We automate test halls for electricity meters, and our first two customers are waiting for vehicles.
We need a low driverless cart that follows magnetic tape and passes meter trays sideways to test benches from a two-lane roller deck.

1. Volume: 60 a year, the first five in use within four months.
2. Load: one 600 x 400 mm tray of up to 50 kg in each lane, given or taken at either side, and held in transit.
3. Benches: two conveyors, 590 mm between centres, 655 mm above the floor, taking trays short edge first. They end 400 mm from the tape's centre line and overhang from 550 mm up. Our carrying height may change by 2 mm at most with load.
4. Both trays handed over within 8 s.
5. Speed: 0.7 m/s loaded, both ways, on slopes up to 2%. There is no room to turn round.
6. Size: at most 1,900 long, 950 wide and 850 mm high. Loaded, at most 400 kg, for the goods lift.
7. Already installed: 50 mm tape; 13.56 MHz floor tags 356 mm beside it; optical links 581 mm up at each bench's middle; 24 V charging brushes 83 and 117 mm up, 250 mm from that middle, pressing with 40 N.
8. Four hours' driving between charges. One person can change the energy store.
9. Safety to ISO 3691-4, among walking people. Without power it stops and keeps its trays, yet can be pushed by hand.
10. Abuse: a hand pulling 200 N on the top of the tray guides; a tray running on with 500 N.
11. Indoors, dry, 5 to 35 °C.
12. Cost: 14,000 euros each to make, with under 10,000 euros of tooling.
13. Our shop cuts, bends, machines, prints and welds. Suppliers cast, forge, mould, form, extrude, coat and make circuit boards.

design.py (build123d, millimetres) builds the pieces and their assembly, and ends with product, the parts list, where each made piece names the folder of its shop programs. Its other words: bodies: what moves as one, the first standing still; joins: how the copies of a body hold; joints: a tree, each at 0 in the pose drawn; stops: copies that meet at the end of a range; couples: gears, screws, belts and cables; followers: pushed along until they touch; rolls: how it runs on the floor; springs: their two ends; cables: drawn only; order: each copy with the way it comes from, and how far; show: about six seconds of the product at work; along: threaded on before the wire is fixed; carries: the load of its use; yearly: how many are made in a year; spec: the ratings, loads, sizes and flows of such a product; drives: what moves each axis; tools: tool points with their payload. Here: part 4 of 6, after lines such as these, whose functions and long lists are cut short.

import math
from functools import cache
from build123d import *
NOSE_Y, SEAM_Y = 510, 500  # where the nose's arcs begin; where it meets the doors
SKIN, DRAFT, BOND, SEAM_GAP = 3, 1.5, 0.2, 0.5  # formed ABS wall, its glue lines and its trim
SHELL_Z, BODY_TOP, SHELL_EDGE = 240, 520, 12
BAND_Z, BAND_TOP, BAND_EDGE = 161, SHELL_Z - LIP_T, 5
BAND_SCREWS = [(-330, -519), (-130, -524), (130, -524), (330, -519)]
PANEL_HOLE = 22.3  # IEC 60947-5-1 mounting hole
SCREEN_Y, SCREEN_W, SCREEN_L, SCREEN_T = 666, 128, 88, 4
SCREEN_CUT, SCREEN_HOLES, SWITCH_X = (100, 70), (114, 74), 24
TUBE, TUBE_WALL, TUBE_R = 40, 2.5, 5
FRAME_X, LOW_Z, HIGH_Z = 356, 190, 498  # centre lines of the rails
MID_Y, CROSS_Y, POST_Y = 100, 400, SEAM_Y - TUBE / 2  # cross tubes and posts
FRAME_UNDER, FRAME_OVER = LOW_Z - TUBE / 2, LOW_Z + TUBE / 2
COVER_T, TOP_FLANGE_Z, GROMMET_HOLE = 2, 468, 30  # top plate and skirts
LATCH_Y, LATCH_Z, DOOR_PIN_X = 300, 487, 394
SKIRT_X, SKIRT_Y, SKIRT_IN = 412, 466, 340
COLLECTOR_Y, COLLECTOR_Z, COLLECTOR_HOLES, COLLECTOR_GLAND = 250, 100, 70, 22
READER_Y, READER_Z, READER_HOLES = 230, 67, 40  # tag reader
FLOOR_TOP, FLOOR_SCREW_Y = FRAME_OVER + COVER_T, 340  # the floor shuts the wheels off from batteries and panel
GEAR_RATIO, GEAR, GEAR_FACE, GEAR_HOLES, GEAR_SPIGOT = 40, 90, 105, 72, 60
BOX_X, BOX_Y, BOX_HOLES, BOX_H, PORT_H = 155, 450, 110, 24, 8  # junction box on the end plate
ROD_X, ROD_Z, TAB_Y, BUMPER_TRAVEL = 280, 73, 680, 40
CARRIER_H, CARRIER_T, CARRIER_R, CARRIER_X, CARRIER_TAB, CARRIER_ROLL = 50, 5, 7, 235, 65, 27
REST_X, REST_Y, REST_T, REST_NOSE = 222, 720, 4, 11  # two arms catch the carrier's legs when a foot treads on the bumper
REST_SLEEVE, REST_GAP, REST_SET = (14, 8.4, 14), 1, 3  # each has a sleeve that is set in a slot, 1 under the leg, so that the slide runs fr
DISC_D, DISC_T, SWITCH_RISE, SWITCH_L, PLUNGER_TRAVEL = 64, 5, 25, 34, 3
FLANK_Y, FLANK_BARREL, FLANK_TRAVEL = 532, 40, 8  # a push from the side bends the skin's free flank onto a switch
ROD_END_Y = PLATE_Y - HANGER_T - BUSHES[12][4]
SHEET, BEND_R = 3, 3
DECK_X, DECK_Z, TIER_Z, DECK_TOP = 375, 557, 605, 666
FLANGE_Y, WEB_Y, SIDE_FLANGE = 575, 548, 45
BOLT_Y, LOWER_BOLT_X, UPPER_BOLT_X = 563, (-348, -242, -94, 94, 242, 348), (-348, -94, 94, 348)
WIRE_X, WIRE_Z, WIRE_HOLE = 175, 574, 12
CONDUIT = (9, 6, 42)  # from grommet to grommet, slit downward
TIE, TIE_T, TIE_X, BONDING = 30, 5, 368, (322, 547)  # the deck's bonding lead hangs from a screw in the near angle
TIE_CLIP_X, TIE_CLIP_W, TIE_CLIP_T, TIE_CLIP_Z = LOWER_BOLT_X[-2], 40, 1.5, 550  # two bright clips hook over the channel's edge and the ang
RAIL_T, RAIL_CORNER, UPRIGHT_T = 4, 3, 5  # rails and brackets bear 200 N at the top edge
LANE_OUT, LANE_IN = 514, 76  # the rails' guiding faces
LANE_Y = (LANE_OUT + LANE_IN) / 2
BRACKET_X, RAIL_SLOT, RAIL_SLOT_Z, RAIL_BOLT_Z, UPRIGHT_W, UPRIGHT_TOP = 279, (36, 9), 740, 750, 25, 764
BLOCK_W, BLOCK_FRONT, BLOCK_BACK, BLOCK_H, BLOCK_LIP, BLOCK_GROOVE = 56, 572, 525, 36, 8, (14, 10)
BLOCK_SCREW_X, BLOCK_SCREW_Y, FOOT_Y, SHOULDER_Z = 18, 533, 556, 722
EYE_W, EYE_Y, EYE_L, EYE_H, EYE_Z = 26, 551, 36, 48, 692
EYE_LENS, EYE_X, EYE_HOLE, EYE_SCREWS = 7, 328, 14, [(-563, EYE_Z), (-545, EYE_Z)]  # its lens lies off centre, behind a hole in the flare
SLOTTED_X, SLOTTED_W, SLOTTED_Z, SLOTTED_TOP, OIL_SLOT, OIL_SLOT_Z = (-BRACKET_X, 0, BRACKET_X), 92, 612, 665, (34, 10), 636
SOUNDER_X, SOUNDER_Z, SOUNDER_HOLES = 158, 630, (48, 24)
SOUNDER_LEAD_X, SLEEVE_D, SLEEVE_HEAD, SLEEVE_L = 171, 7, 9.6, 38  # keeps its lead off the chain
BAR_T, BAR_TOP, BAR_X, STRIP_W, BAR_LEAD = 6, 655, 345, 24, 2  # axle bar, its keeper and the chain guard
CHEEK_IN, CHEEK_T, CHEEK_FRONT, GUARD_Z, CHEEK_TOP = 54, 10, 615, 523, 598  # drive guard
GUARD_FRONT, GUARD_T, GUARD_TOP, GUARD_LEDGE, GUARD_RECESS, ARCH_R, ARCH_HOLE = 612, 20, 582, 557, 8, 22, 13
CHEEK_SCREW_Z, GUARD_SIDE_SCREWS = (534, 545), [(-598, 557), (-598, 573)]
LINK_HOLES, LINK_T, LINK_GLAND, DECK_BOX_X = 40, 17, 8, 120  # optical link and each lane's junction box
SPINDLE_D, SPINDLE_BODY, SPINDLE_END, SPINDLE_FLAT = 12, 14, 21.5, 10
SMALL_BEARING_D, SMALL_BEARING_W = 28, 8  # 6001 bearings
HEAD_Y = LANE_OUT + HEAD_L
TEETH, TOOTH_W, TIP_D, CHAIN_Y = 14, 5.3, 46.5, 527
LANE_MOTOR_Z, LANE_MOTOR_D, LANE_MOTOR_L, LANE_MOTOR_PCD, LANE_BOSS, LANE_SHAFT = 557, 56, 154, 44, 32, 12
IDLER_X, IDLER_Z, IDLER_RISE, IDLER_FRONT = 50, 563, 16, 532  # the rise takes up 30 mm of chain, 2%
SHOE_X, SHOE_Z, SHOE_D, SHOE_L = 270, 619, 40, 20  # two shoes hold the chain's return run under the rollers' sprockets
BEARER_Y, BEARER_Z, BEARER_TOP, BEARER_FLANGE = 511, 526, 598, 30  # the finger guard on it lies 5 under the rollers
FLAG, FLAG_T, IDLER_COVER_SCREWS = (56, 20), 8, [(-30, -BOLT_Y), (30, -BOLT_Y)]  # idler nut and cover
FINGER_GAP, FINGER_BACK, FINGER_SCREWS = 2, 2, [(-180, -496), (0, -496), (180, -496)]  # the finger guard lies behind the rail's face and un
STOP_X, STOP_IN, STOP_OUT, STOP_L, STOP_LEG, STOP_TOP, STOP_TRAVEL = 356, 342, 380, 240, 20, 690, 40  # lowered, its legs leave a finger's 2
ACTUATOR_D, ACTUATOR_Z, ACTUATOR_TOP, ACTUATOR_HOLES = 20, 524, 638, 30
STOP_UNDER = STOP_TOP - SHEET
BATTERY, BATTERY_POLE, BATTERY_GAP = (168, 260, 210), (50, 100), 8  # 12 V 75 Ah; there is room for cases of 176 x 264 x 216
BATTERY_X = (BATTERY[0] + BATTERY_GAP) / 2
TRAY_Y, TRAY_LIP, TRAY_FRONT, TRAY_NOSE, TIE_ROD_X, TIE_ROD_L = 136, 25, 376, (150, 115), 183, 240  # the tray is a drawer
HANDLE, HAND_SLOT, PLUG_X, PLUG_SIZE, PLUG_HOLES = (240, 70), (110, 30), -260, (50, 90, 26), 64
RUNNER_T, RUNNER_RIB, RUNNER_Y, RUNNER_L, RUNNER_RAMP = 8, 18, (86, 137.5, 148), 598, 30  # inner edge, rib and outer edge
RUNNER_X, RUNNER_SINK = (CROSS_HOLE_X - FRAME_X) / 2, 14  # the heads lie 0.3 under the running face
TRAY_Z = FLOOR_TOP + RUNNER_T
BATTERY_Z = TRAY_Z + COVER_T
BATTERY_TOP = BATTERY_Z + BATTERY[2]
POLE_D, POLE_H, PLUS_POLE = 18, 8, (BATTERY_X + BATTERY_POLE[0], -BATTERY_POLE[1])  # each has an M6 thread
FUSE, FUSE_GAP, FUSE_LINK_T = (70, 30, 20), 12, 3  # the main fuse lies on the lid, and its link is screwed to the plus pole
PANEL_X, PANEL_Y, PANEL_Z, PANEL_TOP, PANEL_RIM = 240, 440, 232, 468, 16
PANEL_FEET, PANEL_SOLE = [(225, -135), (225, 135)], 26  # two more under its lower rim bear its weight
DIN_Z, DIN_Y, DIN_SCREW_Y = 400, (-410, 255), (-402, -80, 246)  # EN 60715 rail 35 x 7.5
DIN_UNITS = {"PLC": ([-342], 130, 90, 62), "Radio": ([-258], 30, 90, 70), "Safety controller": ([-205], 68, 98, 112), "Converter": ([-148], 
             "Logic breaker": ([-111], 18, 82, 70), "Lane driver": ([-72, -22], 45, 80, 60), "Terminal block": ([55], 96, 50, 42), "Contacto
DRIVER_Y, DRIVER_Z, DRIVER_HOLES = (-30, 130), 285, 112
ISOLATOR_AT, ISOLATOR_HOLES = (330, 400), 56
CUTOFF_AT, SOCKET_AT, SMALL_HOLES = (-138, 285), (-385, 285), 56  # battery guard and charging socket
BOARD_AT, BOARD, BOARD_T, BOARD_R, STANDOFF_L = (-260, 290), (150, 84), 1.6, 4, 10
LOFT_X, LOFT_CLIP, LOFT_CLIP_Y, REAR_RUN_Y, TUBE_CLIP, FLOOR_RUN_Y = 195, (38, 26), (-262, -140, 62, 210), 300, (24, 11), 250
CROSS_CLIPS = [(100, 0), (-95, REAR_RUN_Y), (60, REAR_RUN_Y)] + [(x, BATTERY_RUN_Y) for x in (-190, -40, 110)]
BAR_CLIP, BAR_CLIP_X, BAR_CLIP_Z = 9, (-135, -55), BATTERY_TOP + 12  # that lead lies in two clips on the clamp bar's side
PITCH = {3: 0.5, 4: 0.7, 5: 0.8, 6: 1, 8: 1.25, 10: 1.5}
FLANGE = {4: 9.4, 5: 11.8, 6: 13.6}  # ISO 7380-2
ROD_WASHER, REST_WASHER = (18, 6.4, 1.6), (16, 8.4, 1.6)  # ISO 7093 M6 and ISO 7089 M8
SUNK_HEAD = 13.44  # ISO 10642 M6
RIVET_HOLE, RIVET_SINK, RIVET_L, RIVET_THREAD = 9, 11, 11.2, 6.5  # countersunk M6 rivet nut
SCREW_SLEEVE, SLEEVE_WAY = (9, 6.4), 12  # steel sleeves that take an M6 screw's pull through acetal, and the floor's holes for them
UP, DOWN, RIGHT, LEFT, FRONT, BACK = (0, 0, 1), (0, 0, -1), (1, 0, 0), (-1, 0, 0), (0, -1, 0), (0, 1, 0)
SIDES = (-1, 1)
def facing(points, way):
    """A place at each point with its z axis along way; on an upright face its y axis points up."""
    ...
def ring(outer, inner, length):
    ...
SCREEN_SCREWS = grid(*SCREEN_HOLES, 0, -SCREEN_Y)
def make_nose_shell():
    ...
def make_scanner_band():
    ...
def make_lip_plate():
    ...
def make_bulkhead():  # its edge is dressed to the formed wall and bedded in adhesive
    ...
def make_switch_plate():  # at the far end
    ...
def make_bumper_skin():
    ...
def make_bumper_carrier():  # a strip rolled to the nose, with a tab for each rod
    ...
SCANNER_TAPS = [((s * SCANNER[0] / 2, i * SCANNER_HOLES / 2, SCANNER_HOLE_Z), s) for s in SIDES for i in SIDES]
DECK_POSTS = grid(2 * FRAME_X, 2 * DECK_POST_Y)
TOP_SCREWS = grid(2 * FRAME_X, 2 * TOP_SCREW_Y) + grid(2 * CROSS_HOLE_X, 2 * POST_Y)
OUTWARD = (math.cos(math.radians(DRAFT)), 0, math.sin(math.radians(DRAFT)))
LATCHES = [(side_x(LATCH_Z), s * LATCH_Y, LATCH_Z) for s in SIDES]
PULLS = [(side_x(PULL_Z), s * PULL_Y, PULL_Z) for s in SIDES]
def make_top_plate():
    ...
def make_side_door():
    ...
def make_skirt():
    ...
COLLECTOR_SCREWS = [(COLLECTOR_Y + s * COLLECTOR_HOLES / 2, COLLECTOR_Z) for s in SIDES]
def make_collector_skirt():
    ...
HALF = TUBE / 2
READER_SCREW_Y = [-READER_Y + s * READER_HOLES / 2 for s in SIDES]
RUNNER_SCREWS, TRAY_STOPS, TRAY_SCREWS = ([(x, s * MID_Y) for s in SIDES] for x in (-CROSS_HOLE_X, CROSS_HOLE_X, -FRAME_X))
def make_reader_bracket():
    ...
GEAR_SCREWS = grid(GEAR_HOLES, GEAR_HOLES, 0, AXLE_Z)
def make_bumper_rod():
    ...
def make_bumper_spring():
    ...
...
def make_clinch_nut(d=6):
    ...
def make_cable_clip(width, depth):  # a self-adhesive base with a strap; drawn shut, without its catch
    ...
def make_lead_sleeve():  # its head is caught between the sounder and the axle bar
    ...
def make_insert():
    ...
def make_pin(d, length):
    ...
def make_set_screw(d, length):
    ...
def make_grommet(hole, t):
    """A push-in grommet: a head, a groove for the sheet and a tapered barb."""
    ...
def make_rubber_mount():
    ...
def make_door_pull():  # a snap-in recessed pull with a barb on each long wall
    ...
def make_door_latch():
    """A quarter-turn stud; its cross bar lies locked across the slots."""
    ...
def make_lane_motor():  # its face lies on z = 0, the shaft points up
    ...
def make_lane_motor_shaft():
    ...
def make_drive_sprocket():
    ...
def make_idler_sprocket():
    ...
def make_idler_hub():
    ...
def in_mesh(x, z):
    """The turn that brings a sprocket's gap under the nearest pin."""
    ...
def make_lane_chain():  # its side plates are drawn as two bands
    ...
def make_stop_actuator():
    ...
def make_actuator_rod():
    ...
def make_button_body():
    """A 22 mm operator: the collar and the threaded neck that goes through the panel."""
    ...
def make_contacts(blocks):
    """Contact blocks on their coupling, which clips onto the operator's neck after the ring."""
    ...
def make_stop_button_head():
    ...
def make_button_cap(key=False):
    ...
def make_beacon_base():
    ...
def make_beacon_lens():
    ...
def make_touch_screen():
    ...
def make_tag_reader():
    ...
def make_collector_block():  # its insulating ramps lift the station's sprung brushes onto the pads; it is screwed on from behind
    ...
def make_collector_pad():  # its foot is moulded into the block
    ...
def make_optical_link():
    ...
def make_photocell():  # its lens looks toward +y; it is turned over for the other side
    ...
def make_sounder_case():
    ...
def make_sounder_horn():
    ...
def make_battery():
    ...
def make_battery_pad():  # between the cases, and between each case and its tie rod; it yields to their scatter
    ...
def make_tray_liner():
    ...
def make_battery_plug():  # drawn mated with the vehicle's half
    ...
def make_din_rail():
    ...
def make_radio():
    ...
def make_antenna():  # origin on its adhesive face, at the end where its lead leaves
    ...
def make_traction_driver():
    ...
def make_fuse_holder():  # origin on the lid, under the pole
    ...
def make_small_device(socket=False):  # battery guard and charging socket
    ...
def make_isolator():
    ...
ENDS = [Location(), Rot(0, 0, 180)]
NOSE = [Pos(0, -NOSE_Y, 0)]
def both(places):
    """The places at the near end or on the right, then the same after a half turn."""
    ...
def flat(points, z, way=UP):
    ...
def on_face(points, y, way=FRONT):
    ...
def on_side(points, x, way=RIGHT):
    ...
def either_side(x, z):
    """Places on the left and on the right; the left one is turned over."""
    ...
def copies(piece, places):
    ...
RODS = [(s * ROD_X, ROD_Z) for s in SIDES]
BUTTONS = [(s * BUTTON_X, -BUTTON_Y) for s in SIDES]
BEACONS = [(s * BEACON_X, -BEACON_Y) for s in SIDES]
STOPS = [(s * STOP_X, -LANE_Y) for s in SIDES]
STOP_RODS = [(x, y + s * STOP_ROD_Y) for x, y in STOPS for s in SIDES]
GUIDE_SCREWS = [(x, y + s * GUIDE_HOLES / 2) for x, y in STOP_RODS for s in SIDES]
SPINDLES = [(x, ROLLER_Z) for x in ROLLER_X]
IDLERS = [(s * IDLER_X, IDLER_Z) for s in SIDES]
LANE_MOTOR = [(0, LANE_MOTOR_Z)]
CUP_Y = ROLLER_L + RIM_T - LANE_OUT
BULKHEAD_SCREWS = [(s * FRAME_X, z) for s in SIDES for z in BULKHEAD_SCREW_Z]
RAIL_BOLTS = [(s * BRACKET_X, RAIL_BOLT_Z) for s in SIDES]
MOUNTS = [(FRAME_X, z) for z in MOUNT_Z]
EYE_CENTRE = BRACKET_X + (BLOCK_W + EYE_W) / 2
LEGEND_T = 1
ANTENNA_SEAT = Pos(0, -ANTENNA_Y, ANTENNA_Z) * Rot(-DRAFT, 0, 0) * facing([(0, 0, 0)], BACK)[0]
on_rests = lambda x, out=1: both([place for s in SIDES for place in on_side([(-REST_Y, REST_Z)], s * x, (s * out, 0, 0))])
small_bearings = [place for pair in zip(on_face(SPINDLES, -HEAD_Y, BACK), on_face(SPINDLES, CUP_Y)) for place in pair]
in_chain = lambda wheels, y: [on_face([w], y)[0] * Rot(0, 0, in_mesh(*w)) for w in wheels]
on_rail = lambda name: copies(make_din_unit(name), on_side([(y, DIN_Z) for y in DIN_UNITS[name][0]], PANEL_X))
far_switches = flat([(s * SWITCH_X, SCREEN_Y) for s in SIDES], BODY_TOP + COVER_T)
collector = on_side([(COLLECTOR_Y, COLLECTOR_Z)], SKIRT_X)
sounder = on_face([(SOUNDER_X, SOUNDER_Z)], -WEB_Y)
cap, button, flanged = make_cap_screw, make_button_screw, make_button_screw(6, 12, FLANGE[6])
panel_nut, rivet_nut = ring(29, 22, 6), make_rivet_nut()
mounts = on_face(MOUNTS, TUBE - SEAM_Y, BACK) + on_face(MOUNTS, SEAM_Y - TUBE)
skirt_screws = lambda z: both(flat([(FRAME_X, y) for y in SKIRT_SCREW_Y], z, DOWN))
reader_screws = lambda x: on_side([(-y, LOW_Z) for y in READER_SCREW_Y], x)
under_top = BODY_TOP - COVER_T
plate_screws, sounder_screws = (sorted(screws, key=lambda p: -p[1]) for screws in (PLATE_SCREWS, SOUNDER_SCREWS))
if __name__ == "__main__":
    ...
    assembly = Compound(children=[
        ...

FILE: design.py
        *copies(button(8, 35), on_rests(REST_X + REST_T / 2 + REST_SLEEVE[2])),  # Rest screw
        *copies(ring(*REST_WASHER), on_rests(REST_X - REST_T / 2, -1)),  # Rest washer
        *copies(make_lock_nut(8), on_rests(REST_X - REST_T / 2 - REST_WASHER[2], -1)),  # Rest nut
        *copies(make_bumper_skin(), both(NOSE)),  # Bumper skin
        *copies(make_bumper_carrier(), both(NOSE)),  # Bumper carrier
        *copies(make_bumper_rod(), both(on_face(RODS, -ROD_END_Y))),  # Bumper rod
        *copies(ring(*ROD_WASHER), both(on_face(RODS, -TAB_Y) + on_face(RODS, -TAB_Y - ROD_WASHER[2] - CARRIER_T))),  # Rod washer
        *copies(cap(6, 20), both(on_face(RODS, -TAB_Y - 2 * ROD_WASHER[2] - CARRIER_T))),  # Carrier screw
        *copies(make_bumper_spring(), both(on_face(RODS, -TAB_Y, BACK))),  # Bumper spring
        *copies(make_switch_disc(), both(on_face(RODS, -ROD_END_Y, BACK))),  # Switch disc
        *copies(cap(6, 16), both(on_face(RODS, DISC_T - ROD_END_Y, BACK))),  # Disc screw

        *copies(make_battery_runner(), [Pos(RUNNER_X, 0, FLOOR_TOP) * end * Pos(0, -MID_Y, 0) for end in ENDS]),  # Battery runner
        *copies(make_sunk_screw(25), flat(RUNNER_SCREWS, TRAY_Z - (RUNNER_SINK - SUNK_HEAD) / 2)),  # Runner screw
        *copies(ring(*SCREW_SLEEVE, COVER_T + RUNNER_T), flat(TRAY_STOPS + TRAY_SCREWS, FRAME_OVER)),  # Runner sleeve
        *copies(cap(6, 25), flat(TRAY_STOPS, TRAY_Z)),  # Tray stop screw
        Location() * make_battery_tray(),  # Battery tray-1
        *copies(button(6, 25, FLANGE[6]), flat(TRAY_SCREWS, BATTERY_Z)),  # Tray screw
        *copies(make_clinch_nut(), both(flat([(TIE_ROD_X, 0)], TRAY_Z, DOWN))),  # Tray clinch nut
        *copies(make_battery(), both([Pos(BATTERY_X, 0, BATTERY_Z)])),  # Battery
        *copies(make_battery_pad(), flat([(s * 2 * BATTERY_X, 0) for s in (-1, 0, 1)], BATTERY_Z)),  # Battery pad
        *copies(make_tray_liner(), ENDS),  # Tray liner
        Pos(PLUG_X, 0, BATTERY_Z) * make_battery_plug(),  # Battery plug-1
        *copies(make_clinch_nut(4), flat(PLUG_SCREWS, TRAY_Z, DOWN)),  # Plug clinch nut
        *copies(button(4, 10), flat(PLUG_SCREWS, BATTERY_Z + 4)),  # Plug screw
        *copies(make_set_screw(6, TIE_ROD_L), both([Pos(TIE_ROD_X, 0, TRAY_Z - 5 + TIE_ROD_L)])),  # Tie rod
        Location() * make_battery_clamp(),  # Battery clamp-1
        *copies(make_lock_nut(6), both([Pos(TIE_ROD_X, 0, BATTERY_TOP + COVER_T)])),  # Clamp nut
        *copies(make_fuse_holder(), flat([PLUS_POLE], BATTERY_TOP)),  # Main fuse
        *copies(cap(6, 10), flat([PLUS_POLE], BATTERY_TOP + POLE_H + FUSE_LINK_T)),  # Pole screw
        *copies(make_cable_clip(BAR_CLIP, BAR_CLIP), [p * Rot(0, 0, 90) for p in on_face([(x, BAR_CLIP_Z) for x in BAR_CLIP_X], -HALF)]),  # Bar clip
        *copies(make_rubber_mount(), mounts + flat(PANEL_FEET, FLOOR_TOP)),  # Panel mount
        *copies(make_lock_nut(6), flat(PANEL_FEET, FRAME_OVER, DOWN)),  # Mount nut
        Location() * make_control_panel(),  # Control panel-1
        *copies(button(6, 10), on_face(MOUNTS, COVER_T - PANEL_Y, BACK) + on_face(MOUNTS, PANEL_Y - COVER_T) + flat(PANEL_FEET, PANEL_Z + COVER_T)),  # Panel screw
        *copies(make_clinch_nut(4), on_side(DEVICE_SCREWS + DIN_SCREWS, PANEL_X - COVER_T, LEFT)),  # Panel clinch nut
        *copies(make_din_rail(), on_side([(0, DIN_Z)], PANEL_X)),  # DIN rail
        *copies(button(4, 6), on_side(DIN_SCREWS, PANEL_X + 1)),  # DIN rail screw
        *on_rail("PLC"),  # PLC
        *copies(make_radio(), on_side([(y, DIN_Z) for y in DIN_UNITS["Radio"][0]], PANEL_X)),  # Radio
        *on_rail("Safety controller"),  # Safety controller
        *on_rail("Converter"),  # Converter
        *on_rail("Logic breaker"),  # Logic breaker
        *on_rail("Lane driver"),  # Lane driver
        *on_rail("Terminal block"),  # Terminal block
        *on_rail("Contactor"),  # Contactor
        *copies(make_traction_driver(), on_side([(y, DRIVER_Z) for y in DRIVER_Y], PANEL_X)),  # Traction driver
        *copies(make_isolator(), on_side([ISOLATOR_AT], PANEL_X)),  # Isolator
        *copies(make_small_device(), on_side([CUTOFF_AT], PANEL_X)),  # Battery guard
        *copies(make_small_device(socket=True), on_side([SOCKET_AT], PANEL_X)),  # Charging socket
        *copies(button(4, 10), on_side(DEVICE_SCREWS, PANEL_X + 4)),  # Device screw
        *copies(ring(4.2, 3, STANDOFF_L), on_side(BOARD_SCREWS, PANEL_X - COVER_T)),  # Board standoff
        *copies(make_output_board(), on_side([BOARD_AT], PANEL_X - COVER_T + STANDOFF_L)),  # Output board
        *copies(button(3, 8), on_side(BOARD_SCREWS, PANEL_X - COVER_T + STANDOFF_L + BOARD_T)),  # Output board screw

        ENDS[1] * make_reader_bracket(),  # Reader bracket-1
        *copies(button(6, 16), reader_screws(HALF + SHEET - FRAME_X)),  # Reader bracket screw
        *copies(make_tag_reader(), flat([(-FRAME_X, READER_Y)], READER_Z, DOWN)),  # Tag reader
        *copies(button(4, 10), flat([(-FRAME_X, -y) for y in READER_SCREW_Y], READER_Z + SHEET)),  # Reader screw
        ENDS[0] * make_collector_skirt(),  # Collector skirt-1
        ENDS[1] * make_skirt(),  # Skirt-1
        *copies(make_pin(6, 10), both(flat([(DOOR_PIN_X, s * LATCH_Y) for s in SIDES], FRAME_UNDER - COVER_T))),  # Door stud
        *copies(button(6, 16), skirt_screws(FRAME_UNDER - COVER_T)),  # Skirt screw
        *copies(make_collector_block(), collector),  # Collector block
        *copies(make_collector_pad(), [collector[0] * end for end in ENDS]),  # Collector pad
        *copies(button(5, 12), on_side(COLLECTOR_SCREWS, SKIRT_X - COVER_T, LEFT)),  # Collector screw
        Location() * make_top_plate(),  # Top plate-1
        *copies(button(6, 16, FLANGE[6]), flat(TOP_SCREWS, BODY_TOP)),  # Top plate screw
        *copies(make_cable_clip(*LOFT_CLIP), flat([(LOFT_X, y) for y in LOFT_CLIP_Y], under_top, DOWN) + [p * Rot(0, 0, 90) for p in flat(CROSS_CLIPS, under_top, DOWN)]),  # Loom clip
        Pos(0, 0, BODY_TOP) * make_grommet(GROMMET_HOLE, COVER_T),  # Deck grommet-1
        *copies(make_side_door(), ENDS),  # Side door
        *copies(make_door_latch(), both(facing(LATCHES, OUTWARD))),  # Door latch
        *copies(make_door_pull(), both(facing(PULLS, OUTWARD))),  # Door pull

        *copies(make_nose_shell(), both(NOSE)),  # Nose shell
        *copies(make_bulkhead(), both(NOSE)),  # Bulkhead
        *copies(make_lip_plate(), both(NOSE)),  # Lip plate
        *copies(make_scanner_band(), both(NOSE)),  # Scanner band
        *copies(make_insert(), both(on_face(BULKHEAD_SCREWS, -SEAM_Y, BACK))),  # Bulkhead insert
        *copies(make_insert(), both(flat(BAND_SCREWS, BAND_TOP, DOWN))),  # Lip insert
        *copies(button(5, 10), both(flat(BAND_SCREWS, BAND_TOP - SKIN, DOWN))),  # Band screw

        *copies(button(5, 10, FLANGE[5]), both(on_face(BULKHEAD_SCREWS, TUBE_WALL - SEAM_Y, BACK))),  # Nose screw
        *copies(ring(60, PANEL_HOLE, LEGEND_T), both(flat(BUTTONS, BODY_TOP))),  # Stop button legend
        *copies(make_button_body(), both(flat(BUTTONS, BODY_TOP + LEGEND_T))),  # Stop button body
        *copies(make_stop_button_head(), both(flat(BUTTONS, BODY_TOP + LEGEND_T))),  # Stop button head
        *copies(make_contacts(2), both(flat(BUTTONS, BODY_TOP + LEGEND_T))),  # Stop button contacts
        *copies(make_beacon_base(), both(flat(BEACONS, BODY_TOP))),  # Beacon base
        *copies(make_beacon_lens(), both(flat(BEACONS, BODY_TOP))),  # Beacon lens
        *copies(panel_nut, both(flat(BUTTONS + BEACONS, BODY_TOP - SKIN, DOWN))),  # Panel nut
        ANTENNA_SEAT * make_antenna(),  # Antenna-1
        Pos(0, -SCREEN_Y, BODY_TOP) * make_touch_screen(),  # Touch screen-1
        Pos(0, SCREEN_Y, BODY_TOP) * make_switch_plate(),  # Switch plate-1
        *copies(button(4, 16), flat(SCREEN_SCREWS, BODY_TOP + SCREEN_T)),  # Screen screw
        *copies(button(4, 12), [ENDS[1] * p for p in flat(SCREEN_SCREWS, BODY_TOP + COVER_T)]),  # Switch plate screw
        *copies(make_lock_nut(4), both(flat(SCREEN_SCREWS, BODY_TOP - SKIN, DOWN))),  # Screen nut
        far_switches[0] * make_button_body(),  # Key switch body-1
        far_switches[0] * make_button_cap(key=True),  # Key switch key-1
        far_switches[0] * make_contacts(1),  # Key switch contacts-1
        far_switches[1] * make_button_body(),  # Reset button body-1
        far_switches[1] * make_button_cap(),  # Reset button cap-1
        far_switches[1] * make_contacts(1),  # Reset button contacts-1
        *copies(panel_nut, flat([(s * SWITCH_X, SCREEN_Y) for s in SIDES], BODY_TOP, DOWN)),  # Switch nut

        *copies(make_deck_post(), flat(DECK_POSTS, BODY_TOP)),  # Deck post
        *copies(cap(10, 16), flat(DECK_POSTS, DECK_Z + SHEET)),  # Post screw
        *copies(cap(10, 20), flat(DECK_POSTS, HIGH_Z + HALF - TUBE_WALL, DOWN)),  # Deck screw
        *copies(make_end_channel(), ENDS),  # End channel
        *copies(make_side_channel(), ENDS),  # Side channel
        *copies(make_motor_bearer(), ENDS),  # Motor bearer
        *copies(make_grommet(WIRE_HOLE, SHEET), both(on_face([(s * WIRE_X, WIRE_Z) for s in SIDES], -WEB_Y))),  # Lead grommet
        *copies(make_grommet(WIRE_HOLE, SHEET), both(on_face([(s * WIRE_X, WIRE_Z) for s in SIDES], SHEET - BEARER_Y, BACK))),  # Bearer grommet
        *copies(ring(*CONDUIT), both(on_face([(s * WIRE_X, WIRE_Z) for s in SIDES], -WEB_Y, BACK))),  # Lead conduit
        *copies(make_chain_end_cover(), both([Pos(s * END_COVER_X, 0, 0) for s in SIDES])),  # Chain end cover
        *copies(make_finger_guard(), ENDS),  # Finger guard
        *copies(button(3, 6), both(flat(FINGER_SCREWS, BEARER_TOP + COVER_T))),  # Finger guard screw
        *copies(make_tie_angle(), both([Pos(0, -FLANGE_Y, DECK_Z)])),  # Tie angle
        *copies(make_tie_clip(), both([Pos(s * TIE_CLIP_X, 0, 0) for s in SIDES])),  # Tie clip
        *copies(button(5, 10, FLANGE[5]), both([Pos(x, -BOLT_Y, DECK_Z + SHEET + TIE_CLIP_T * (abs(x) == TIE_CLIP_X)) for x in LOWER_BOLT_X])),  # Tie screw
        *copies(button(5, 8, FLANGE[5]), on_face([BONDING], -FLANGE_Y)),  # Bonding screw
        *copies(make_idler_cover(), ENDS),  # Idler cover
        *copies(button(4, 8), both(flat(IDLER_COVER_SCREWS, DECK_Z + COVER_T))),  # Idler cover screw
        *copies(make_guard_cheek(), both([Pos(s * (CHEEK_IN + CHEEK_T / 2), 0, 0) for s in SIDES])),  # Guard cheek
        *copies(cap(5, 16), both(on_face(CHEEK_SCREWS, TIE_T - FLANGE_Y, BACK))),  # Cheek screw
        *copies(make_guard_front(), both(on_face([(0, GUARD_Z)], GUARD_T - GUARD_FRONT))),  # Guard front
        *copies(button(4, 20), both([p for s in SIDES for p in on_side(GUARD_SIDE_SCREWS, s * (CHEEK_IN + CHEEK_T), (s, 0, 0))])),  # Guard screw
        *copies(make_clinch_nut(), both(flat([(x, -BOLT_Y) for x in UPPER_BOLT_X], TIER_Z - SHEET, DOWN))),  # End clinch nut
        *copies(make_clinch_nut(), flat(MIDDLE_SCREWS, TIER_Z - SHEET, DOWN)),  # Side clinch nut
        *copies(make_lane_motor(), both(on_face(LANE_MOTOR, SHEET - BEARER_Y))),  # Lane motor
        *copies(make_lane_motor_shaft(), both(in_chain(LANE_MOTOR, SHEET - BEARER_Y))),  # Lane motor shaft
        *copies(button(5, 12), both(on_face([(x, LANE_MOTOR_Z + z) for x, z in LANE_MOTOR_SCREWS], -BEARER_Y))),  # Lane motor screw
        *copies(make_drive_sprocket(), both(in_chain(LANE_MOTOR, -CHAIN_Y))),  # Drive sprocket
        *copies(make_set_screw(5, 8), both([in_chain(LANE_MOTOR, -CHAIN_Y)[0] * facing([(LANE_SHAFT / 2 + 7, 0, -8)], RIGHT)[0]])),  # Sprocket set screw
        *copies(make_idler_hub(), both(on_face(IDLERS, -CHAIN_Y))),  # Idler hub
        *copies(make_idler_sprocket(), both(in_chain(IDLERS, -CHAIN_Y))),  # Idler sprocket
        *copies(cap(8, 35), both(on_face(IDLERS, -IDLER_FRONT))),  # Idler screw
        *copies(make_idler_nut(), both([place * end for place, end in zip(on_face(IDLERS, SHEET - BEARER_Y, BACK), ENDS[::-1])])),  # Idler nut
        *copies(make_lane_chain(), both(on_face([(0, 0)], -CHAIN_Y))),  # Lane chain
        *copies(make_chain_shoe(), both(on_face(SHOES, BAR_T - WEB_IN, BACK))),  # Chain shoe
        *copies(ring(*SCREW_SLEEVE, SHOE_L), both(on_face(SHOES, BAR_T - WEB_IN, BACK))),  # Shoe sleeve
        *copies(button(6, 25), both(on_face(SHOES, BAR_T - WEB_IN + SHOE_L, BACK))),  # Shoe screw
        Location() * make_middle_channel(),  # Middle channel-1
        *copies(button(6, 12), flat(MIDDLE_SCREWS, TIER_Z + SHEET)),  # Middle channel screw
        *copies(make_clinch_nut(), flat(MIDDLE_BRACKET_SCREWS, DECK_TOP - SHEET, DOWN)),  # Middle clinch nut
        *copies(button(4, 35), both(flat(DECK_BOX_SCREWS, DECK_TOP + BOX_H))),  # Deck box screw
        *copies(make_lock_nut(4), both(flat(DECK_BOX_SCREWS, DECK_TOP - SHEET, DOWN))),  # Deck box nut
        *copies(make_grommet(GROMMET_HOLE, SHEET), flat(MIDDLE_WAYS, DECK_TOP)),  # Middle grommet
        *copies(make_roller_tube(), both(on_face(SPINDLES, -LANE_OUT, BACK))),  # Roller tube
        *copies(make_sprocket_head(), both([on_face([w], -HEAD_Y, BACK)[0] * Rot(0, 0, 180 - in_mesh(*w)) for w in SPINDLES])),  # Sprocket head
        *copies(make_end_cup(), both(on_face(SPINDLES, CUP_Y))),  # End cup
        *copies(make_roller_axle(), both(on_face(SPINDLES, SMALL_BEARING_W - SPINDLE_END - HEAD_Y, BACK))),  # Roller axle
        *copies(ring(SMALL_BEARING_D, 17.3, SMALL_BEARING_W), both(small_bearings)),  # Roller bearing outer ring
        *copies(ring(17.1, SPINDLE_D, SMALL_BEARING_W), both(small_bearings)),  # Roller bearing inner ring
        *copies(make_roller_channel(), ENDS),  # Roller channel
        *copies(flanged, both(flat([(x, -BOLT_Y) for x in UPPER_BOLT_X], TIER_Z + SHEET))),  # Channel screw
        *copies(make_axle_bar(), ENDS),  # Axle bar
        *copies(make_axle_keeper(), ENDS),  # Axle keeper
        *copies(make_slotted_plate(), both([Pos(x, -WEB_Y, 0) for x in SLOTTED_X])),  # Slotted plate
        *copies(button(5, 12), both(on_face(plate_screws, -WEB_Y - SHEET))),  # Plate screw
        *copies(make_chain_guard(), ENDS),  # Chain guard
        *copies(button(5, 8), both(flat(GUARD_SCREWS, DECK_TOP))),  # Chain guard screw
        *copies(make_sounder_case(), both(sounder)),  # Sounder case
        *copies(make_sounder_horn(), both(sounder)),  # Sounder horn
        *copies(button(3, 10), both(on_face(sounder_screws, -WEB_Y - 2))),  # Sounder screw
        *copies(make_lead_sleeve(), both(on_face([(SOUNDER_LEAD_X, SOUNDER_Z)], -WEB_Y, BACK))),  # Lead sleeve
        *copies(make_rail_block(), both([Pos(s * BRACKET_X, -BLOCK_SCREW_Y, DECK_TOP) for s in SIDES])),  # Rail block
        *copies(make_rail_bracket(), both([Pos(s * BRACKET_X, 0, 0) for s in SIDES])),  # Rail bracket
        *copies(cap(6, 50), both(flat(BLOCK_SCREWS, DECK_TOP + BLOCK_H + UPRIGHT_T))),  # Block screw
        *copies(make_photocell(), both(either_side(EYE_CENTRE, EYE_Z))),  # Photocell
        *copies(cap(3, 35), both([p for s in SIDES for p in on_side(EYE_SCREWS, s * (EYE_CENTRE + EYE_W / 2), (s, 0, 0))])),  # Photocell screw
        *copies(make_middle_bracket(), both([Pos(BRACKET_X, 0, 0)])),  # Middle bracket
        *copies(flanged, flat(MIDDLE_BRACKET_SCREWS, DECK_TOP + UPRIGHT_T)),  # Middle bracket screw
        *copies(make_guide_rail(), both([Pos(0, -LANE_OUT, 0)])),  # Guide rail
        *copies(make_inner_rail(), both([Pos(0, -LANE_IN, 0) * ENDS[1]])),  # Inner rail
        *copies(button(8, 20), both(on_face(RAIL_BOLTS, -LANE_OUT, BACK) + on_face(RAIL_BOLTS, -LANE_IN))),  # Rail screw
        *copies(make_lock_nut(8), both(on_face(RAIL_BOLTS, -LANE_OUT - RAIL_T - UPRIGHT_T) + on_face(RAIL_BOLTS, RAIL_T + UPRIGHT_T - LANE_IN, BACK))),  # Rail nut
        *copies(make_optical_link(), both(on_side([(0, LINK_Z)], DECK_X))),  # Optical link
        *copies(cap(3, 20), both(on_side([(s * LINK_HOLES / 2, LINK_Z) for s in SIDES], DECK_X + LINK_T))),  # Link screw

        *copies(make_load_stop(), both([Pos(0, -LANE_Y, 0) * end for end in ENDS[::-1]])),  # Load stop
        *copies(make_stop_actuator(), both(flat(STOPS, 0))),  # Stop actuator
        *copies(make_actuator_rod(), both(flat(STOPS, 0))),  # Actuator rod
        *copies(cap(3, 8), both(flat([(x, y + s * ACTUATOR_HOLES / 2) for x, y in STOPS for s in SIDES], TIER_Z + 4))),  # Actuator screw
        *copies(button(4, 10), both(flat(STOPS, STOP_TOP))),  # Actuator rod screw
        *copies(make_stop_guide(), both(flat(STOP_RODS, DECK_Z + SHEET))),  # Stop guide
        *copies(cap(5, 55), both(flat(GUIDE_SCREWS, TIER_Z))),  # Guide screw
        *copies(make_lock_nut(5), both(flat(GUIDE_SCREWS, DECK_Z, DOWN))),  # Guide nut
        *copies(make_stop_rod(), both(flat(STOP_RODS, STOP_UNDER, DOWN))),  # Stop rod
        *copies(make_stop_spring(), both(flat(STOP_RODS, STOP_UNDER, DOWN))),  # Stop spring
        *copies(button(5, 12), both(flat(STOP_RODS, STOP_TOP))),  # Stop top screw
    ])

# ---------------------------------------------------------------- pieces
TEAL, YELLOW, WHITE, DARK = "#1288ad paint", "#f0bc10 paint", "#e4e8ec paint", "#33383d paint"
BLACK, GREY, ZINC, BRIGHT = "black plastic", "light grey plastic", "zinc steel", "stainless steel"
STEEL, SHEET_STEEL, STAINLESS, SHAFTING = "mild steel S235", "steel DC01", "stainless steel 304", "hardened shaft steel"
ALUMINIUM, SHEET_ALUMINIUM, FREE_CUTTING = "aluminium 6061-T6", "aluminium 5052-H32", "free-cutting steel 11SMnPb30"


def made(material, finish, *names, **more):
    return {n: {"folder": n.lower().replace(" ", "_"), "material": material, "finish": finish, **more} for n in names}


def standard(size, *names):
    return {n: {"bought": size, **({"finish": ZINC} if size.startswith(("ISO4762", "ISO7380", "ISO10642")) else {})} for n in names}


def unit(sold_as, *parts):
    """The parts of one bought unit: name, material, finish, grams and threads."""
    return {name: {"bought": sold_as, "material": material, "finish": finish, "grams": grams, **({"threads": list(threads)} if threads else {})}
            for name, material, finish, grams, *threads in parts}


def thread(d, start, way, length, male=False, pitch=None):
    return {"male": male, "d": d, "pitch": pitch or PITCH[d], "from": list(start), "to": [a + b * length for a, b in zip(start, way)]}


def flanged_screw(d, length, grams, *names):
    return unit(f"flanged button screw ISO 7380-2 M{d} x {length}", *((n, "steel", "steel", grams, thread(d, (0, 0, 0), DOWN, length, True)) for n in names))


BUSHING = thread(22, (0, 0, -0.5), DOWN, 15, True, 1.5)
pieces = {
    **made("ABS", TEAL, "Nose shell"), **made("ABS", YELLOW, "Scanner band", "Lip plate"), **made("ABS", "#d9dde2 paint", "Bumper skin"),
    **made("ABS", GREY, "Bulkhead"),
    **made(STEEL, DARK, "Lower rail", "Upper rail", "Cross tube", "Corner post", "End plate", "Bumper hanger", "Bumper rest", "Tie angle", "Caster base", "Pivot fork", "Spring seat", "Jack foot"),
    **made(STEEL, "blackened steel", "Bracket top", "Motor cheek", "Bearing cheek", "Arm tube", "Pivot sleeve", "Bearing spacer", "Inner spacer", "Axle keeper"),
    **made(STEEL, ZINC, "Wheel washer", "Switch disc", "Chain guard", "Idler nut"), **made(STEEL, WHITE, "Axle bar"),
    **made(SHEET_STEEL, WHITE, "End channel", "Side channel", "Motor bearer", "Chain end cover"), **made(SHEET_ALUMINIUM, WHITE, "Roller channel", "Middle channel"),
    **made(SHEET_STEEL, DARK, "Battery tray", "Battery clamp"), **made(SHEET_STEEL, "black paint", "Scanner bracket", "Idler cover"),
    **made(SHEET_ALUMINIUM, TEAL, "Side door"), **made("galvanised steel DX51D", ZINC, "Control panel", "Tie clip"),
    **made(SHEET_ALUMINIUM, DARK, "Top plate", "Switch plate"), **made(SHEET_ALUMINIUM, "#d9dde2 paint", "Skirt", "Collector skirt"),
    **made(SHEET_ALUMINIUM, "aluminium", "Bumper carrier", "Sensor bracket", "Reader bracket", "Finger guard", "Bay floor"),
    **made(SHEET_ALUMINIUM, "#d8d8cc anodised aluminium", "Slotted plate"),
    **made(ALUMINIUM, "#d8d8cc anodised aluminium", "Rail block", "Guard cheek", "Guard front"),
    **made(STAINLESS, BRIGHT, "Guide rail", "Inner rail", "Rail bracket", "Middle bracket", "Load stop", "Roller tube", "Pivot pin"),
    **made(FREE_CUTTING, "blackened steel", "Bearing housing", "Deck post", "Roller axle"),
    **made("steel C45", "blackened steel", "Drive axle", "Sprocket head"),
    **made(SHAFTING, "steel", "Bumper rod", "Stop rod"),
    **made("acetal (POM)", BLACK, "Stop guide", "Sensor housing", "Battery runner", "Chain shoe"), **made(ALUMINIUM, "aluminium", "End cup"),
    **made("spring steel", "steel", "Drive spring", "Bumper spring", "Stop spring"),
    **made("FR4", "green", "Tape sensor board", "Output board"),

    **unit("right-angle gearbox motor, brushless 24 V 200 W 3000 rpm, 40:1, with 0.8 N m spring brake, latching hand release with monitoring switch, and 1000-line safety encoder with two outputs",
           ("Gearhead", "aluminium", "grey paint", 1900, *(thread(8, (GEAR_FACE, y, z), LEFT, 16) for y, z in GEAR_SCREWS)),
           ("Gearhead shaft", "steel", "steel", 230), ("Motor stator", "aluminium", "black paint", 1500), ("Motor rotor", "steel", "steel", 600),
           ("Motor brake", "steel", ZINC, 500), ("Release lever", "steel", "red paint", 60), ("Release switch", "pa6", BLACK, 5), ("Motor encoder", "pa6", BLACK, 70)),
    **unit("jaw coupling size 19, 40 x 66, keyed clamp hubs 18 and 20, 21 N m, 42 N m peak",
           ("Motor hub", "aluminium", "aluminium", 70), ("Coupling spider", "TPU", "red plastic", 8), ("Axle hub", "aluminium", "aluminium", 66)),
    **unit("polyurethane drive wheel 200 x 50 on cast iron, hub 30 long, bore 25 H7, keyway 8", ("Wheel centre", "cast iron", "grey paint", 3300), ("Wheel tyre", "rubber", "#8a4a24 rubber", 480)),
    **unit("plate swivel caster, 100 mm polyurethane wheel, holes 80 x 60, 150 kg",
           ("Caster plate", ZINC, ZINC, 295), ("Caster fork", ZINC, ZINC, 304), ("Caster wheel", "rubber", "#8a4a24 rubber", 198)),
    **unit("flanged plain bush 16 x 18 x 17, dry-running polymer", ("Pivot bush", "acetal (POM)", "#d8c890 plastic", 1.5)),
    **unit("flanged linear ball bush LMH12L", ("Bumper bush", "steel", "steel", 90)),
    **unit("rubber tube buffer 40 x 38 for an M10 screw, 80 Shore A", ("Drive buffer", "rubber", "black rubber", 54)),
    **unit("planetary gear motor 56 mm, 24 V 60 W, 40:1, 75 rpm, 6 N m",
           ("Lane motor", "steel", "grey zinc steel", 1600, *(thread(5, (x, y, 0), DOWN, 10) for x, y in LANE_MOTOR_SCREWS)), ("Lane motor shaft", "steel", "steel", 38)),
    **unit("sprocket 06B-1, 14 teeth, bore 12, set screw M5", ("Drive sprocket", "steel C45", "steel", 85, thread(5, (LANE_SHAFT / 2, 0, -8), RIGHT, 8))),
    **unit("idler sprocket 06B-1, 14 teeth, on a sealed ball bearing, bore 8", ("Idler hub", "steel", "steel", 45), ("Idler sprocket", "steel C45", "steel", 50)),
    **unit("roller chain 06B-1, simplex, 152 pitches", ("Lane chain", "steel", "blackened steel", 600)),
    **unit("ball screw linear actuator 20 mm, 24 V 6 W, 50 N, 40 mm/s, stroke 40, holds in while fed, back-drives at 5 N, two end switches",
           ("Stop actuator", "aluminium", "aluminium", 110), ("Actuator rod", "stainless steel", "steel", 28, thread(4, (0, 0, STOP_UNDER), DOWN, 10))),
    **unit("emergency stop button 22 mm, low 40 mm head 31 high, twist release, 2 NC", ("Stop button body", "pa6", "chrome", 14, BUSHING),
           ("Stop button head", "pa6", "#d8402c plastic", 14), ("Stop button contacts", "pa6", GREY, 28)),
    **unit("emergency stop legend disc 60 mm", ("Stop button legend", "ABS", "#d8c030 plastic", 3)),
    **unit("LED beacon 22 mm, 24 V 1 W, red", ("Beacon base", "pa6", BLACK, 25, BUSHING), ("Beacon lens", "PC", "#e01820 plastic", 15)),
    **unit("key switch 22 mm, 24 V, 1 NO", ("Key switch body", "pa6", "chrome", 28, BUSHING), ("Key switch key", "brass", "chrome", 15), ("Key switch contacts", "pa6", GREY, 17)),
    **unit("push button 22 mm, 24 V, 1 NO", ("Reset button body", "pa6", "chrome", 14, BUSHING), ("Reset button cap", "pa6", "blue plastic", 4), ("Reset button contacts", "pa6", GREY, 17)),
    **unit("fixing ring M22 x 1.5", *((n, "pa6", GREY, 4, thread(22, (0, 0, 0), UP, 6, pitch=1.5)) for n in ("Panel nut", "Switch nut"))),
    **unit("touch screen 4.3 inch, 24 V 4 W", ("Touch screen", "ABS", "#3a4048 plastic", 250)),
    **unit("safety laser scanner 80 x 80 x 95, 24 V 6 W, 270 degrees, switched field sets, two OSSD outputs and a warning output",
           ("Scanner", "PC", BLACK, 500, *(thread(4, at, (-s, 0, 0), 10) for at, s in SCANNER_TAPS))),
    **unit("plunger limit switch M12, 24 V 2 A, two channels", ("Bumper switch", "steel", "steel", 40, thread(12, (0, 0, 0), DOWN, 6, True, 1)), ("Switch plunger", "steel", "steel", 2)),
    **unit("ball plunger limit switch M12, long barrel, 8 mm stroke, 24 V 2 A, two channels",
           ("Flank switch", "steel", "steel", 55, thread(12, (0, 0, 0), DOWN, FLANK_BARREL, True, 1)), ("Flank plunger", "steel", "steel", 6)),
    **unit("junction box, ten M12 ports, 24 V", ("Junction box", "pa6", "#e07818 plastic", 180)),
    **unit("RFID tag reader 13.56 MHz, 24 V 1.5 W", ("Tag reader", "ABS", BLACK, 220, *(thread(4, (0, s * READER_HOLES / 2, 0), UP, 10) for s in SIDES))),
    **unit("charging contact plate for a station's sprung brushes, two copper pads between insulating ramps, 24 V 50 A",
           ("Collector block", "pa6", BLACK, 230, *(thread(5, (s * COLLECTOR_HOLES / 2, 0, 0), UP, 13) for s in SIDES)), ("Collector pad", "copper", "copper", 80)),
    **unit("optical data link, 4 bit, 24 V 1 W", ("Optical link", "ABS", BLACK, 60)),
    **unit("diffuse photocell with background suppression beyond 200 mm, 24 V 0.5 W, PNP", ("Photocell", "ABS", "#44483f plastic", 45)),
    **unit("piezo sounder, 24 V 0.3 W, 90 dB", ("Sounder case", "ABS", "white plastic", 16), ("Sounder horn", "ABS", "#303048 plastic", 2)),
    **unit("AGM lead battery 12 V 75 Ah", ("Battery", "ABS", "dark grey plastic", 24000, *(thread(6, (BATTERY_POLE[0], s * BATTERY_POLE[1], BATTERY[2] + POLE_H), DOWN, 10) for s in SIDES))),
    **unit("self-adhesive foam rubber strip 40 x 8", ("Battery pad", "rubber", "black rubber", 20)),
    **unit("self-adhesive foam rubber strip 20 x 4", ("Tray liner", "rubber", "black rubber", 7)),
    **unit("two-pole battery plug pair, 24 V 120 A, on a mounting foot", ("Battery plug", "PC", "red plastic", 150)),
    **unit("DIN rail 35 x 7.5", ("DIN rail", ZINC, ZINC, 210)),
    **unit("PLC, 24 V 8 W, 40 inputs, 24 outputs, CAN, RS-485, DIN rail clip", ("PLC", "ABS", GREY, 450)),
    **unit("WLAN radio client, 24 V 3 W, RP-SMA socket for an external antenna, DIN rail clip", ("Radio", "ABS", "blue plastic", 200)),
    **unit("self-adhesive dipole antenna, 2.4 and 5 GHz, 2 dBi, with 1 m of coaxial lead and RP-SMA plug", ("Antenna", "ABS", BLACK, 15)),
    **unit("safety controller PL d, 24 V 6 W, 20 inputs, 8 outputs, two relay contacts 6 A, speed monitor for two encoders, DIN rail clip",
           ("Safety controller", "pa6", "yellow plastic", 520)),
    **unit("DC/DC converter 24 V to 24 V 6 A, DIN rail clip", ("Converter", "aluminium", "aluminium", 500)),
    **unit("DC circuit breaker 24 V 10 A, DIN rail clip", ("Logic breaker", "pa6", "white plastic", 120)),
    **unit("reversing DC motor driver 24 V 10 A, DIN rail clip", ("Lane driver", "ABS", "green plastic", 150)),
    **unit("terminal block with branch fuses, 24 V 60 A, DIN rail clip", ("Terminal block", "pa6", GREY, 220)),
    **unit("DC contactor 24 V 63 A, DIN rail clip", ("Contactor", "pa6", "dark grey plastic", 480)),
    **unit("brushless motor driver 24 V, 15 A, 30 A peak", ("Traction driver", "aluminium", "black anodised aluminium", 320)),
    **unit("battery pole fuse holder with cover and 60 A fuse, 58 V, breaks 5 kA", ("Main fuse", "pa6", BLACK, 90)),
    **unit("battery isolator switch 24 V 100 A", ("Isolator", "pa6", "red plastic", 200)),
    **unit("battery guard 24 V 25 A, cuts off under 22 V, remote on/off input, 1 mA when off", ("Battery guard", "ABS", "blue plastic", 100)),
    **unit("two-pole charging socket with its own 30 A fuse, 24 V", ("Charging socket", "PC", "red plastic", 90)),
    **unit("rubber buffer mount 20 x 20 M6, stud 18 mm and tapped hole",
           ("Panel mount", "rubber", "black rubber", 16, thread(6, (0, 0, 0), DOWN, 18, True), thread(6, (0, 0, SEAM_Y - TUBE - PANEL_Y), DOWN, 9))),
    **unit("barbed push-in rubber grommet, hole 30, bore 24, panel 2", *((n, "rubber", "black rubber", 4.2) for n in ("Deck grommet", "Floor grommet"))),
    **unit("barbed push-in rubber grommet, hole 30, bore 24, panel 3", ("Middle grommet", "rubber", "black rubber", 4.6)),
    **unit("slit push-in rubber grommet, hole 12, bore 8, panel 3", *((n, "rubber", "#c8ccd0 rubber", 1) for n in ("Sensor grommet", "Lead grommet", "Bearer grommet"))),
    **unit("slit nylon tube 9 x 6 x 42", ("Lead conduit", "pa6", "white plastic", 1.7)),
    **unit("barbed push-in rubber grommet, hole 30, bore 24, panel 5", ("Plate grommet", "rubber", "black rubber", 5.5)),
    **unit("steel spacer sleeve 9 x 6.4 x 10", ("Runner sleeve", ZINC, ZINC, 2.5)), **unit("steel spacer sleeve 9 x 6.4 x 20", ("Shoe sleeve", ZINC, ZINC, 5)),
    **unit("steel spacer sleeve 14 x 8.4 x 14", ("Rest sleeve", ZINC, ZINC, 11)), **unit("flanged nylon bush 7 x 4 x 38", ("Lead sleeve", "pa6", "white plastic", 1)),
    **unit("self-adhesive cable clip for a bundle of 38 x 26", ("Loom clip", "pa6", BLACK, 4)),
    **unit("self-adhesive cable clip for a bundle of 24 x 11", ("Tube clip", "pa6", BLACK, 3)),
    **unit("self-adhesive cable clip for a cable of 9", ("Bar clip", "pa6", BLACK, 1.5)),
    **unit("self-adhesive sign 50 x 70 x 1: first roll the tray fully onto the deck or the bench", ("Lever sign", "ABS", "yellow plastic", 4)),
    **unit("blind rivet nut M6, countersunk head, sheet 1.5-4, steel",
           *((f"{n} rivet nut", ZINC, ZINC, 3, thread(6, (0, 0, RIVET_THREAD - RIVET_L), DOWN, RIVET_THREAD)) for n in ("Skirt", "Reader", "Tray", "Floor", "Top", "Mount"))),
    **unit("quarter-turn latch clip, grip 4", ("Door latch", "steel", "chrome", 20)),
    **unit("snap-in recessed door pull for a 100 x 36 slot, 25 deep, panel 2", ("Door pull", "pa6", BLACK, 18)),
    **unit("shaft circlip DIN 471 25 x 1.2", ("Shaft circlip", "spring steel", "blackened steel", 2)),
    **unit("bore circlip DIN 472 52 x 2", ("Bore circlip", "spring steel", "blackened steel", 8)),
    **unit("parallel key DIN6885 A 8 x 7 x 22", ("Wheel key", "steel C45", "steel", 9)),
    **unit("parallel key DIN6885 A 6 x 6 x 20", ("Coupling key", "steel C45", "steel", 5)),
    **flanged_screw(4, 10, 1.6, "Scanner screw"), **flanged_screw(5, 8, 3, "Bonding screw"), **flanged_screw(5, 10, 3, "Tie screw", "Nose screw"),
    **flanged_screw(6, 12, 4, "Channel screw", "Middle bracket screw"), **flanged_screw(6, 16, 5, "Floor screw", "Top plate screw"), **flanged_screw(6, 25, 7, "Tray screw"),
    **standard("BEARING 6205", "Axle bearing outer ring", "Axle bearing inner ring"),  # all bearings are sealed, 2RS
    **standard("BEARING 6001", "Roller bearing outer ring", "Roller bearing inner ring"),  # clearance C3, as their outer rings are pressed
    **standard("ISO10642 M6x25", "Runner screw"), **standard(f"ROD M6x{TIE_ROD_L}", "Tie rod"), **standard("ISO4026 M5x8", "Sprocket set screw"),
    **standard("STUD M6x10", "Door stud"), **standard("STANDOFF M3x10", "Board standoff"), **standard("INSERT M5x8", "Bulkhead insert", "Lip insert"),
    **standard("CLINCH M6", "Tray clinch nut", "End clinch nut", "Side clinch nut", "Middle clinch nut"),
    **standard("CLINCH M4", "Panel clinch nut", "Plug clinch nut"), **standard("ISO10511 M4", "Screen nut", "Deck box nut"), **standard("ISO7040 M5", "Guide nut"),
    **standard("ISO7040 M6", "Clamp nut", "Mount nut"), **standard("ISO7040 M8", "Rail nut", "Caster nut", "Rest nut"), **standard("ISO7040 M10", "Pivot nut", "Stay nut"),
    **standard("ISO4762 M3x8", "Actuator screw"), **standard("ISO4762 M3x20", "Link screw"), **standard("ISO4762 M3x35", "Photocell screw"),
    **standard("ISO4762 M4x6", "Bumper bush screw"), **standard("ISO4762 M4x30", "Junction box screw"), **standard("ISO4762 M5x55", "Guide screw"),

    **standard("ISO4762 M5x16", "Cheek screw"), **standard("ISO4762 M6x10", "Pole screw"),
    **standard("ISO4762 M6x16", "Disc screw"), **standard("ISO4762 M6x20", "Carrier screw"), **standard("ISO4762 M6x25", "Tray stop screw"), **standard("ISO4762 M6x50", "Block screw"),
    **standard("ISO4762 M8x20", "Housing screw"), **standard("ISO4762 M8x25", "Gearhead screw"),
    **standard("ISO4762 M8x35", "Idler screw"), **standard("ISO4762 M10x16", "Post screw"), **standard("ISO4762 M10x25", "Wheel screw"),
    **standard("ISO4762 M10x20", "Deck screw"), **standard("ISO4762 M10x90", "Stay screw"), **standard("ISO4762 M10x100", "Pivot screw"),
    **standard("ISO7380 M3x6", "Finger guard screw"), **standard("ISO7380 M3x8", "Sensor board screw", "Output board screw"), **standard("ISO7380 M3x10", "Sounder screw"),
    **standard("ISO7380 M4x6", "DIN rail screw"), **standard("ISO7380 M4x8", "Idler cover screw"), **standard("ISO7380 M4x16", "Screen screw"),
    **standard("ISO7380 M4x10", "Reader screw", "Actuator rod screw", "Device screw", "Plug screw"),
    **standard("ISO7380 M4x12", "Sensor lid screw", "Switch plate screw"), **standard("ISO7380 M4x20", "Guard screw"), **standard("ISO7380 M4x35", "Deck box screw"),
    **standard("ISO7380 M5x10", "Sensor bracket screw", "Scanner bracket screw", "Band screw"), **standard("ISO7380 M5x12", "Lane motor screw", "Plate screw", "Stop top screw", "Collector screw"),
    **standard("ISO7380 M5x8", "Chain guard screw"), **standard("ISO7380 M6x25", "Shoe screw"),
    **standard("ISO7380 M6x10", "Panel screw"), **standard("ISO7380 M6x16", "Reader bracket screw", "Skirt screw"),
    **standard("ISO7380 M6x12", "Middle channel screw"), **standard("ISO7380 M8x20", "Rail screw", "Caster screw"), **standard("ISO7380 M8x35", "Rest screw"),
    **standard("ISO4035 M12x1", "Flank nut"), **standard("ISO7089 M8", "Rest washer"), **unit("large washer ISO7093 M6, 18 x 1.6", ("Rod washer", ZINC, ZINC, 2.8)),
}


# ---------------------------------------------------------------- mechanism; k is 0 for the front end and right side, 1 for the rear and left
def of(k, count, *names):
    """The k-th set of count copies of each piece."""
    return [f"{name}-{k * count + i + 1}" for name in names for i in range(count)]


def one(k, name):
    return f"{name}-{k + 1}"


def half(k, v):
    """A point or direction after k half turns."""
    return [-v[0], -v[1], v[2]] if k else list(v)


def joint(name, kind, on, k, at, axis, **more):
    return {"name": name, "type": kind, "on": on, "moves": name, "at": half(k, at), "axis": half(k, axis), **more}


def spring(copy, k, foot, body, head):
    return {"copy": copy, "from": ["frame", half(k, foot)], "to": [body, half(k, head)]}


END_NAMES, SIDE_NAMES = ("front", "rear"), ("right", "left")
GEARMOTOR = ("Gearhead", "Gearhead shaft", "Motor stator", "Motor rotor", "Motor brake", "Release lever", "Release switch", "Motor encoder")
COUPLING = ("Motor hub", "Coupling spider", "Axle hub")
bodies, joints, joins, couples, followers, stops, springs, drives = {"frame": ["Lower rail-1"]}, [], [], [], [], [], [], []


def join(kind, firsts, seconds):
    """Joins copies pair by pair, or each to the only one of the other list."""
    count = max(len(firsts), len(seconds))
    joins.extend([firsts[i % len(firsts)], seconds[i % len(seconds)], kind] for i in range(count))
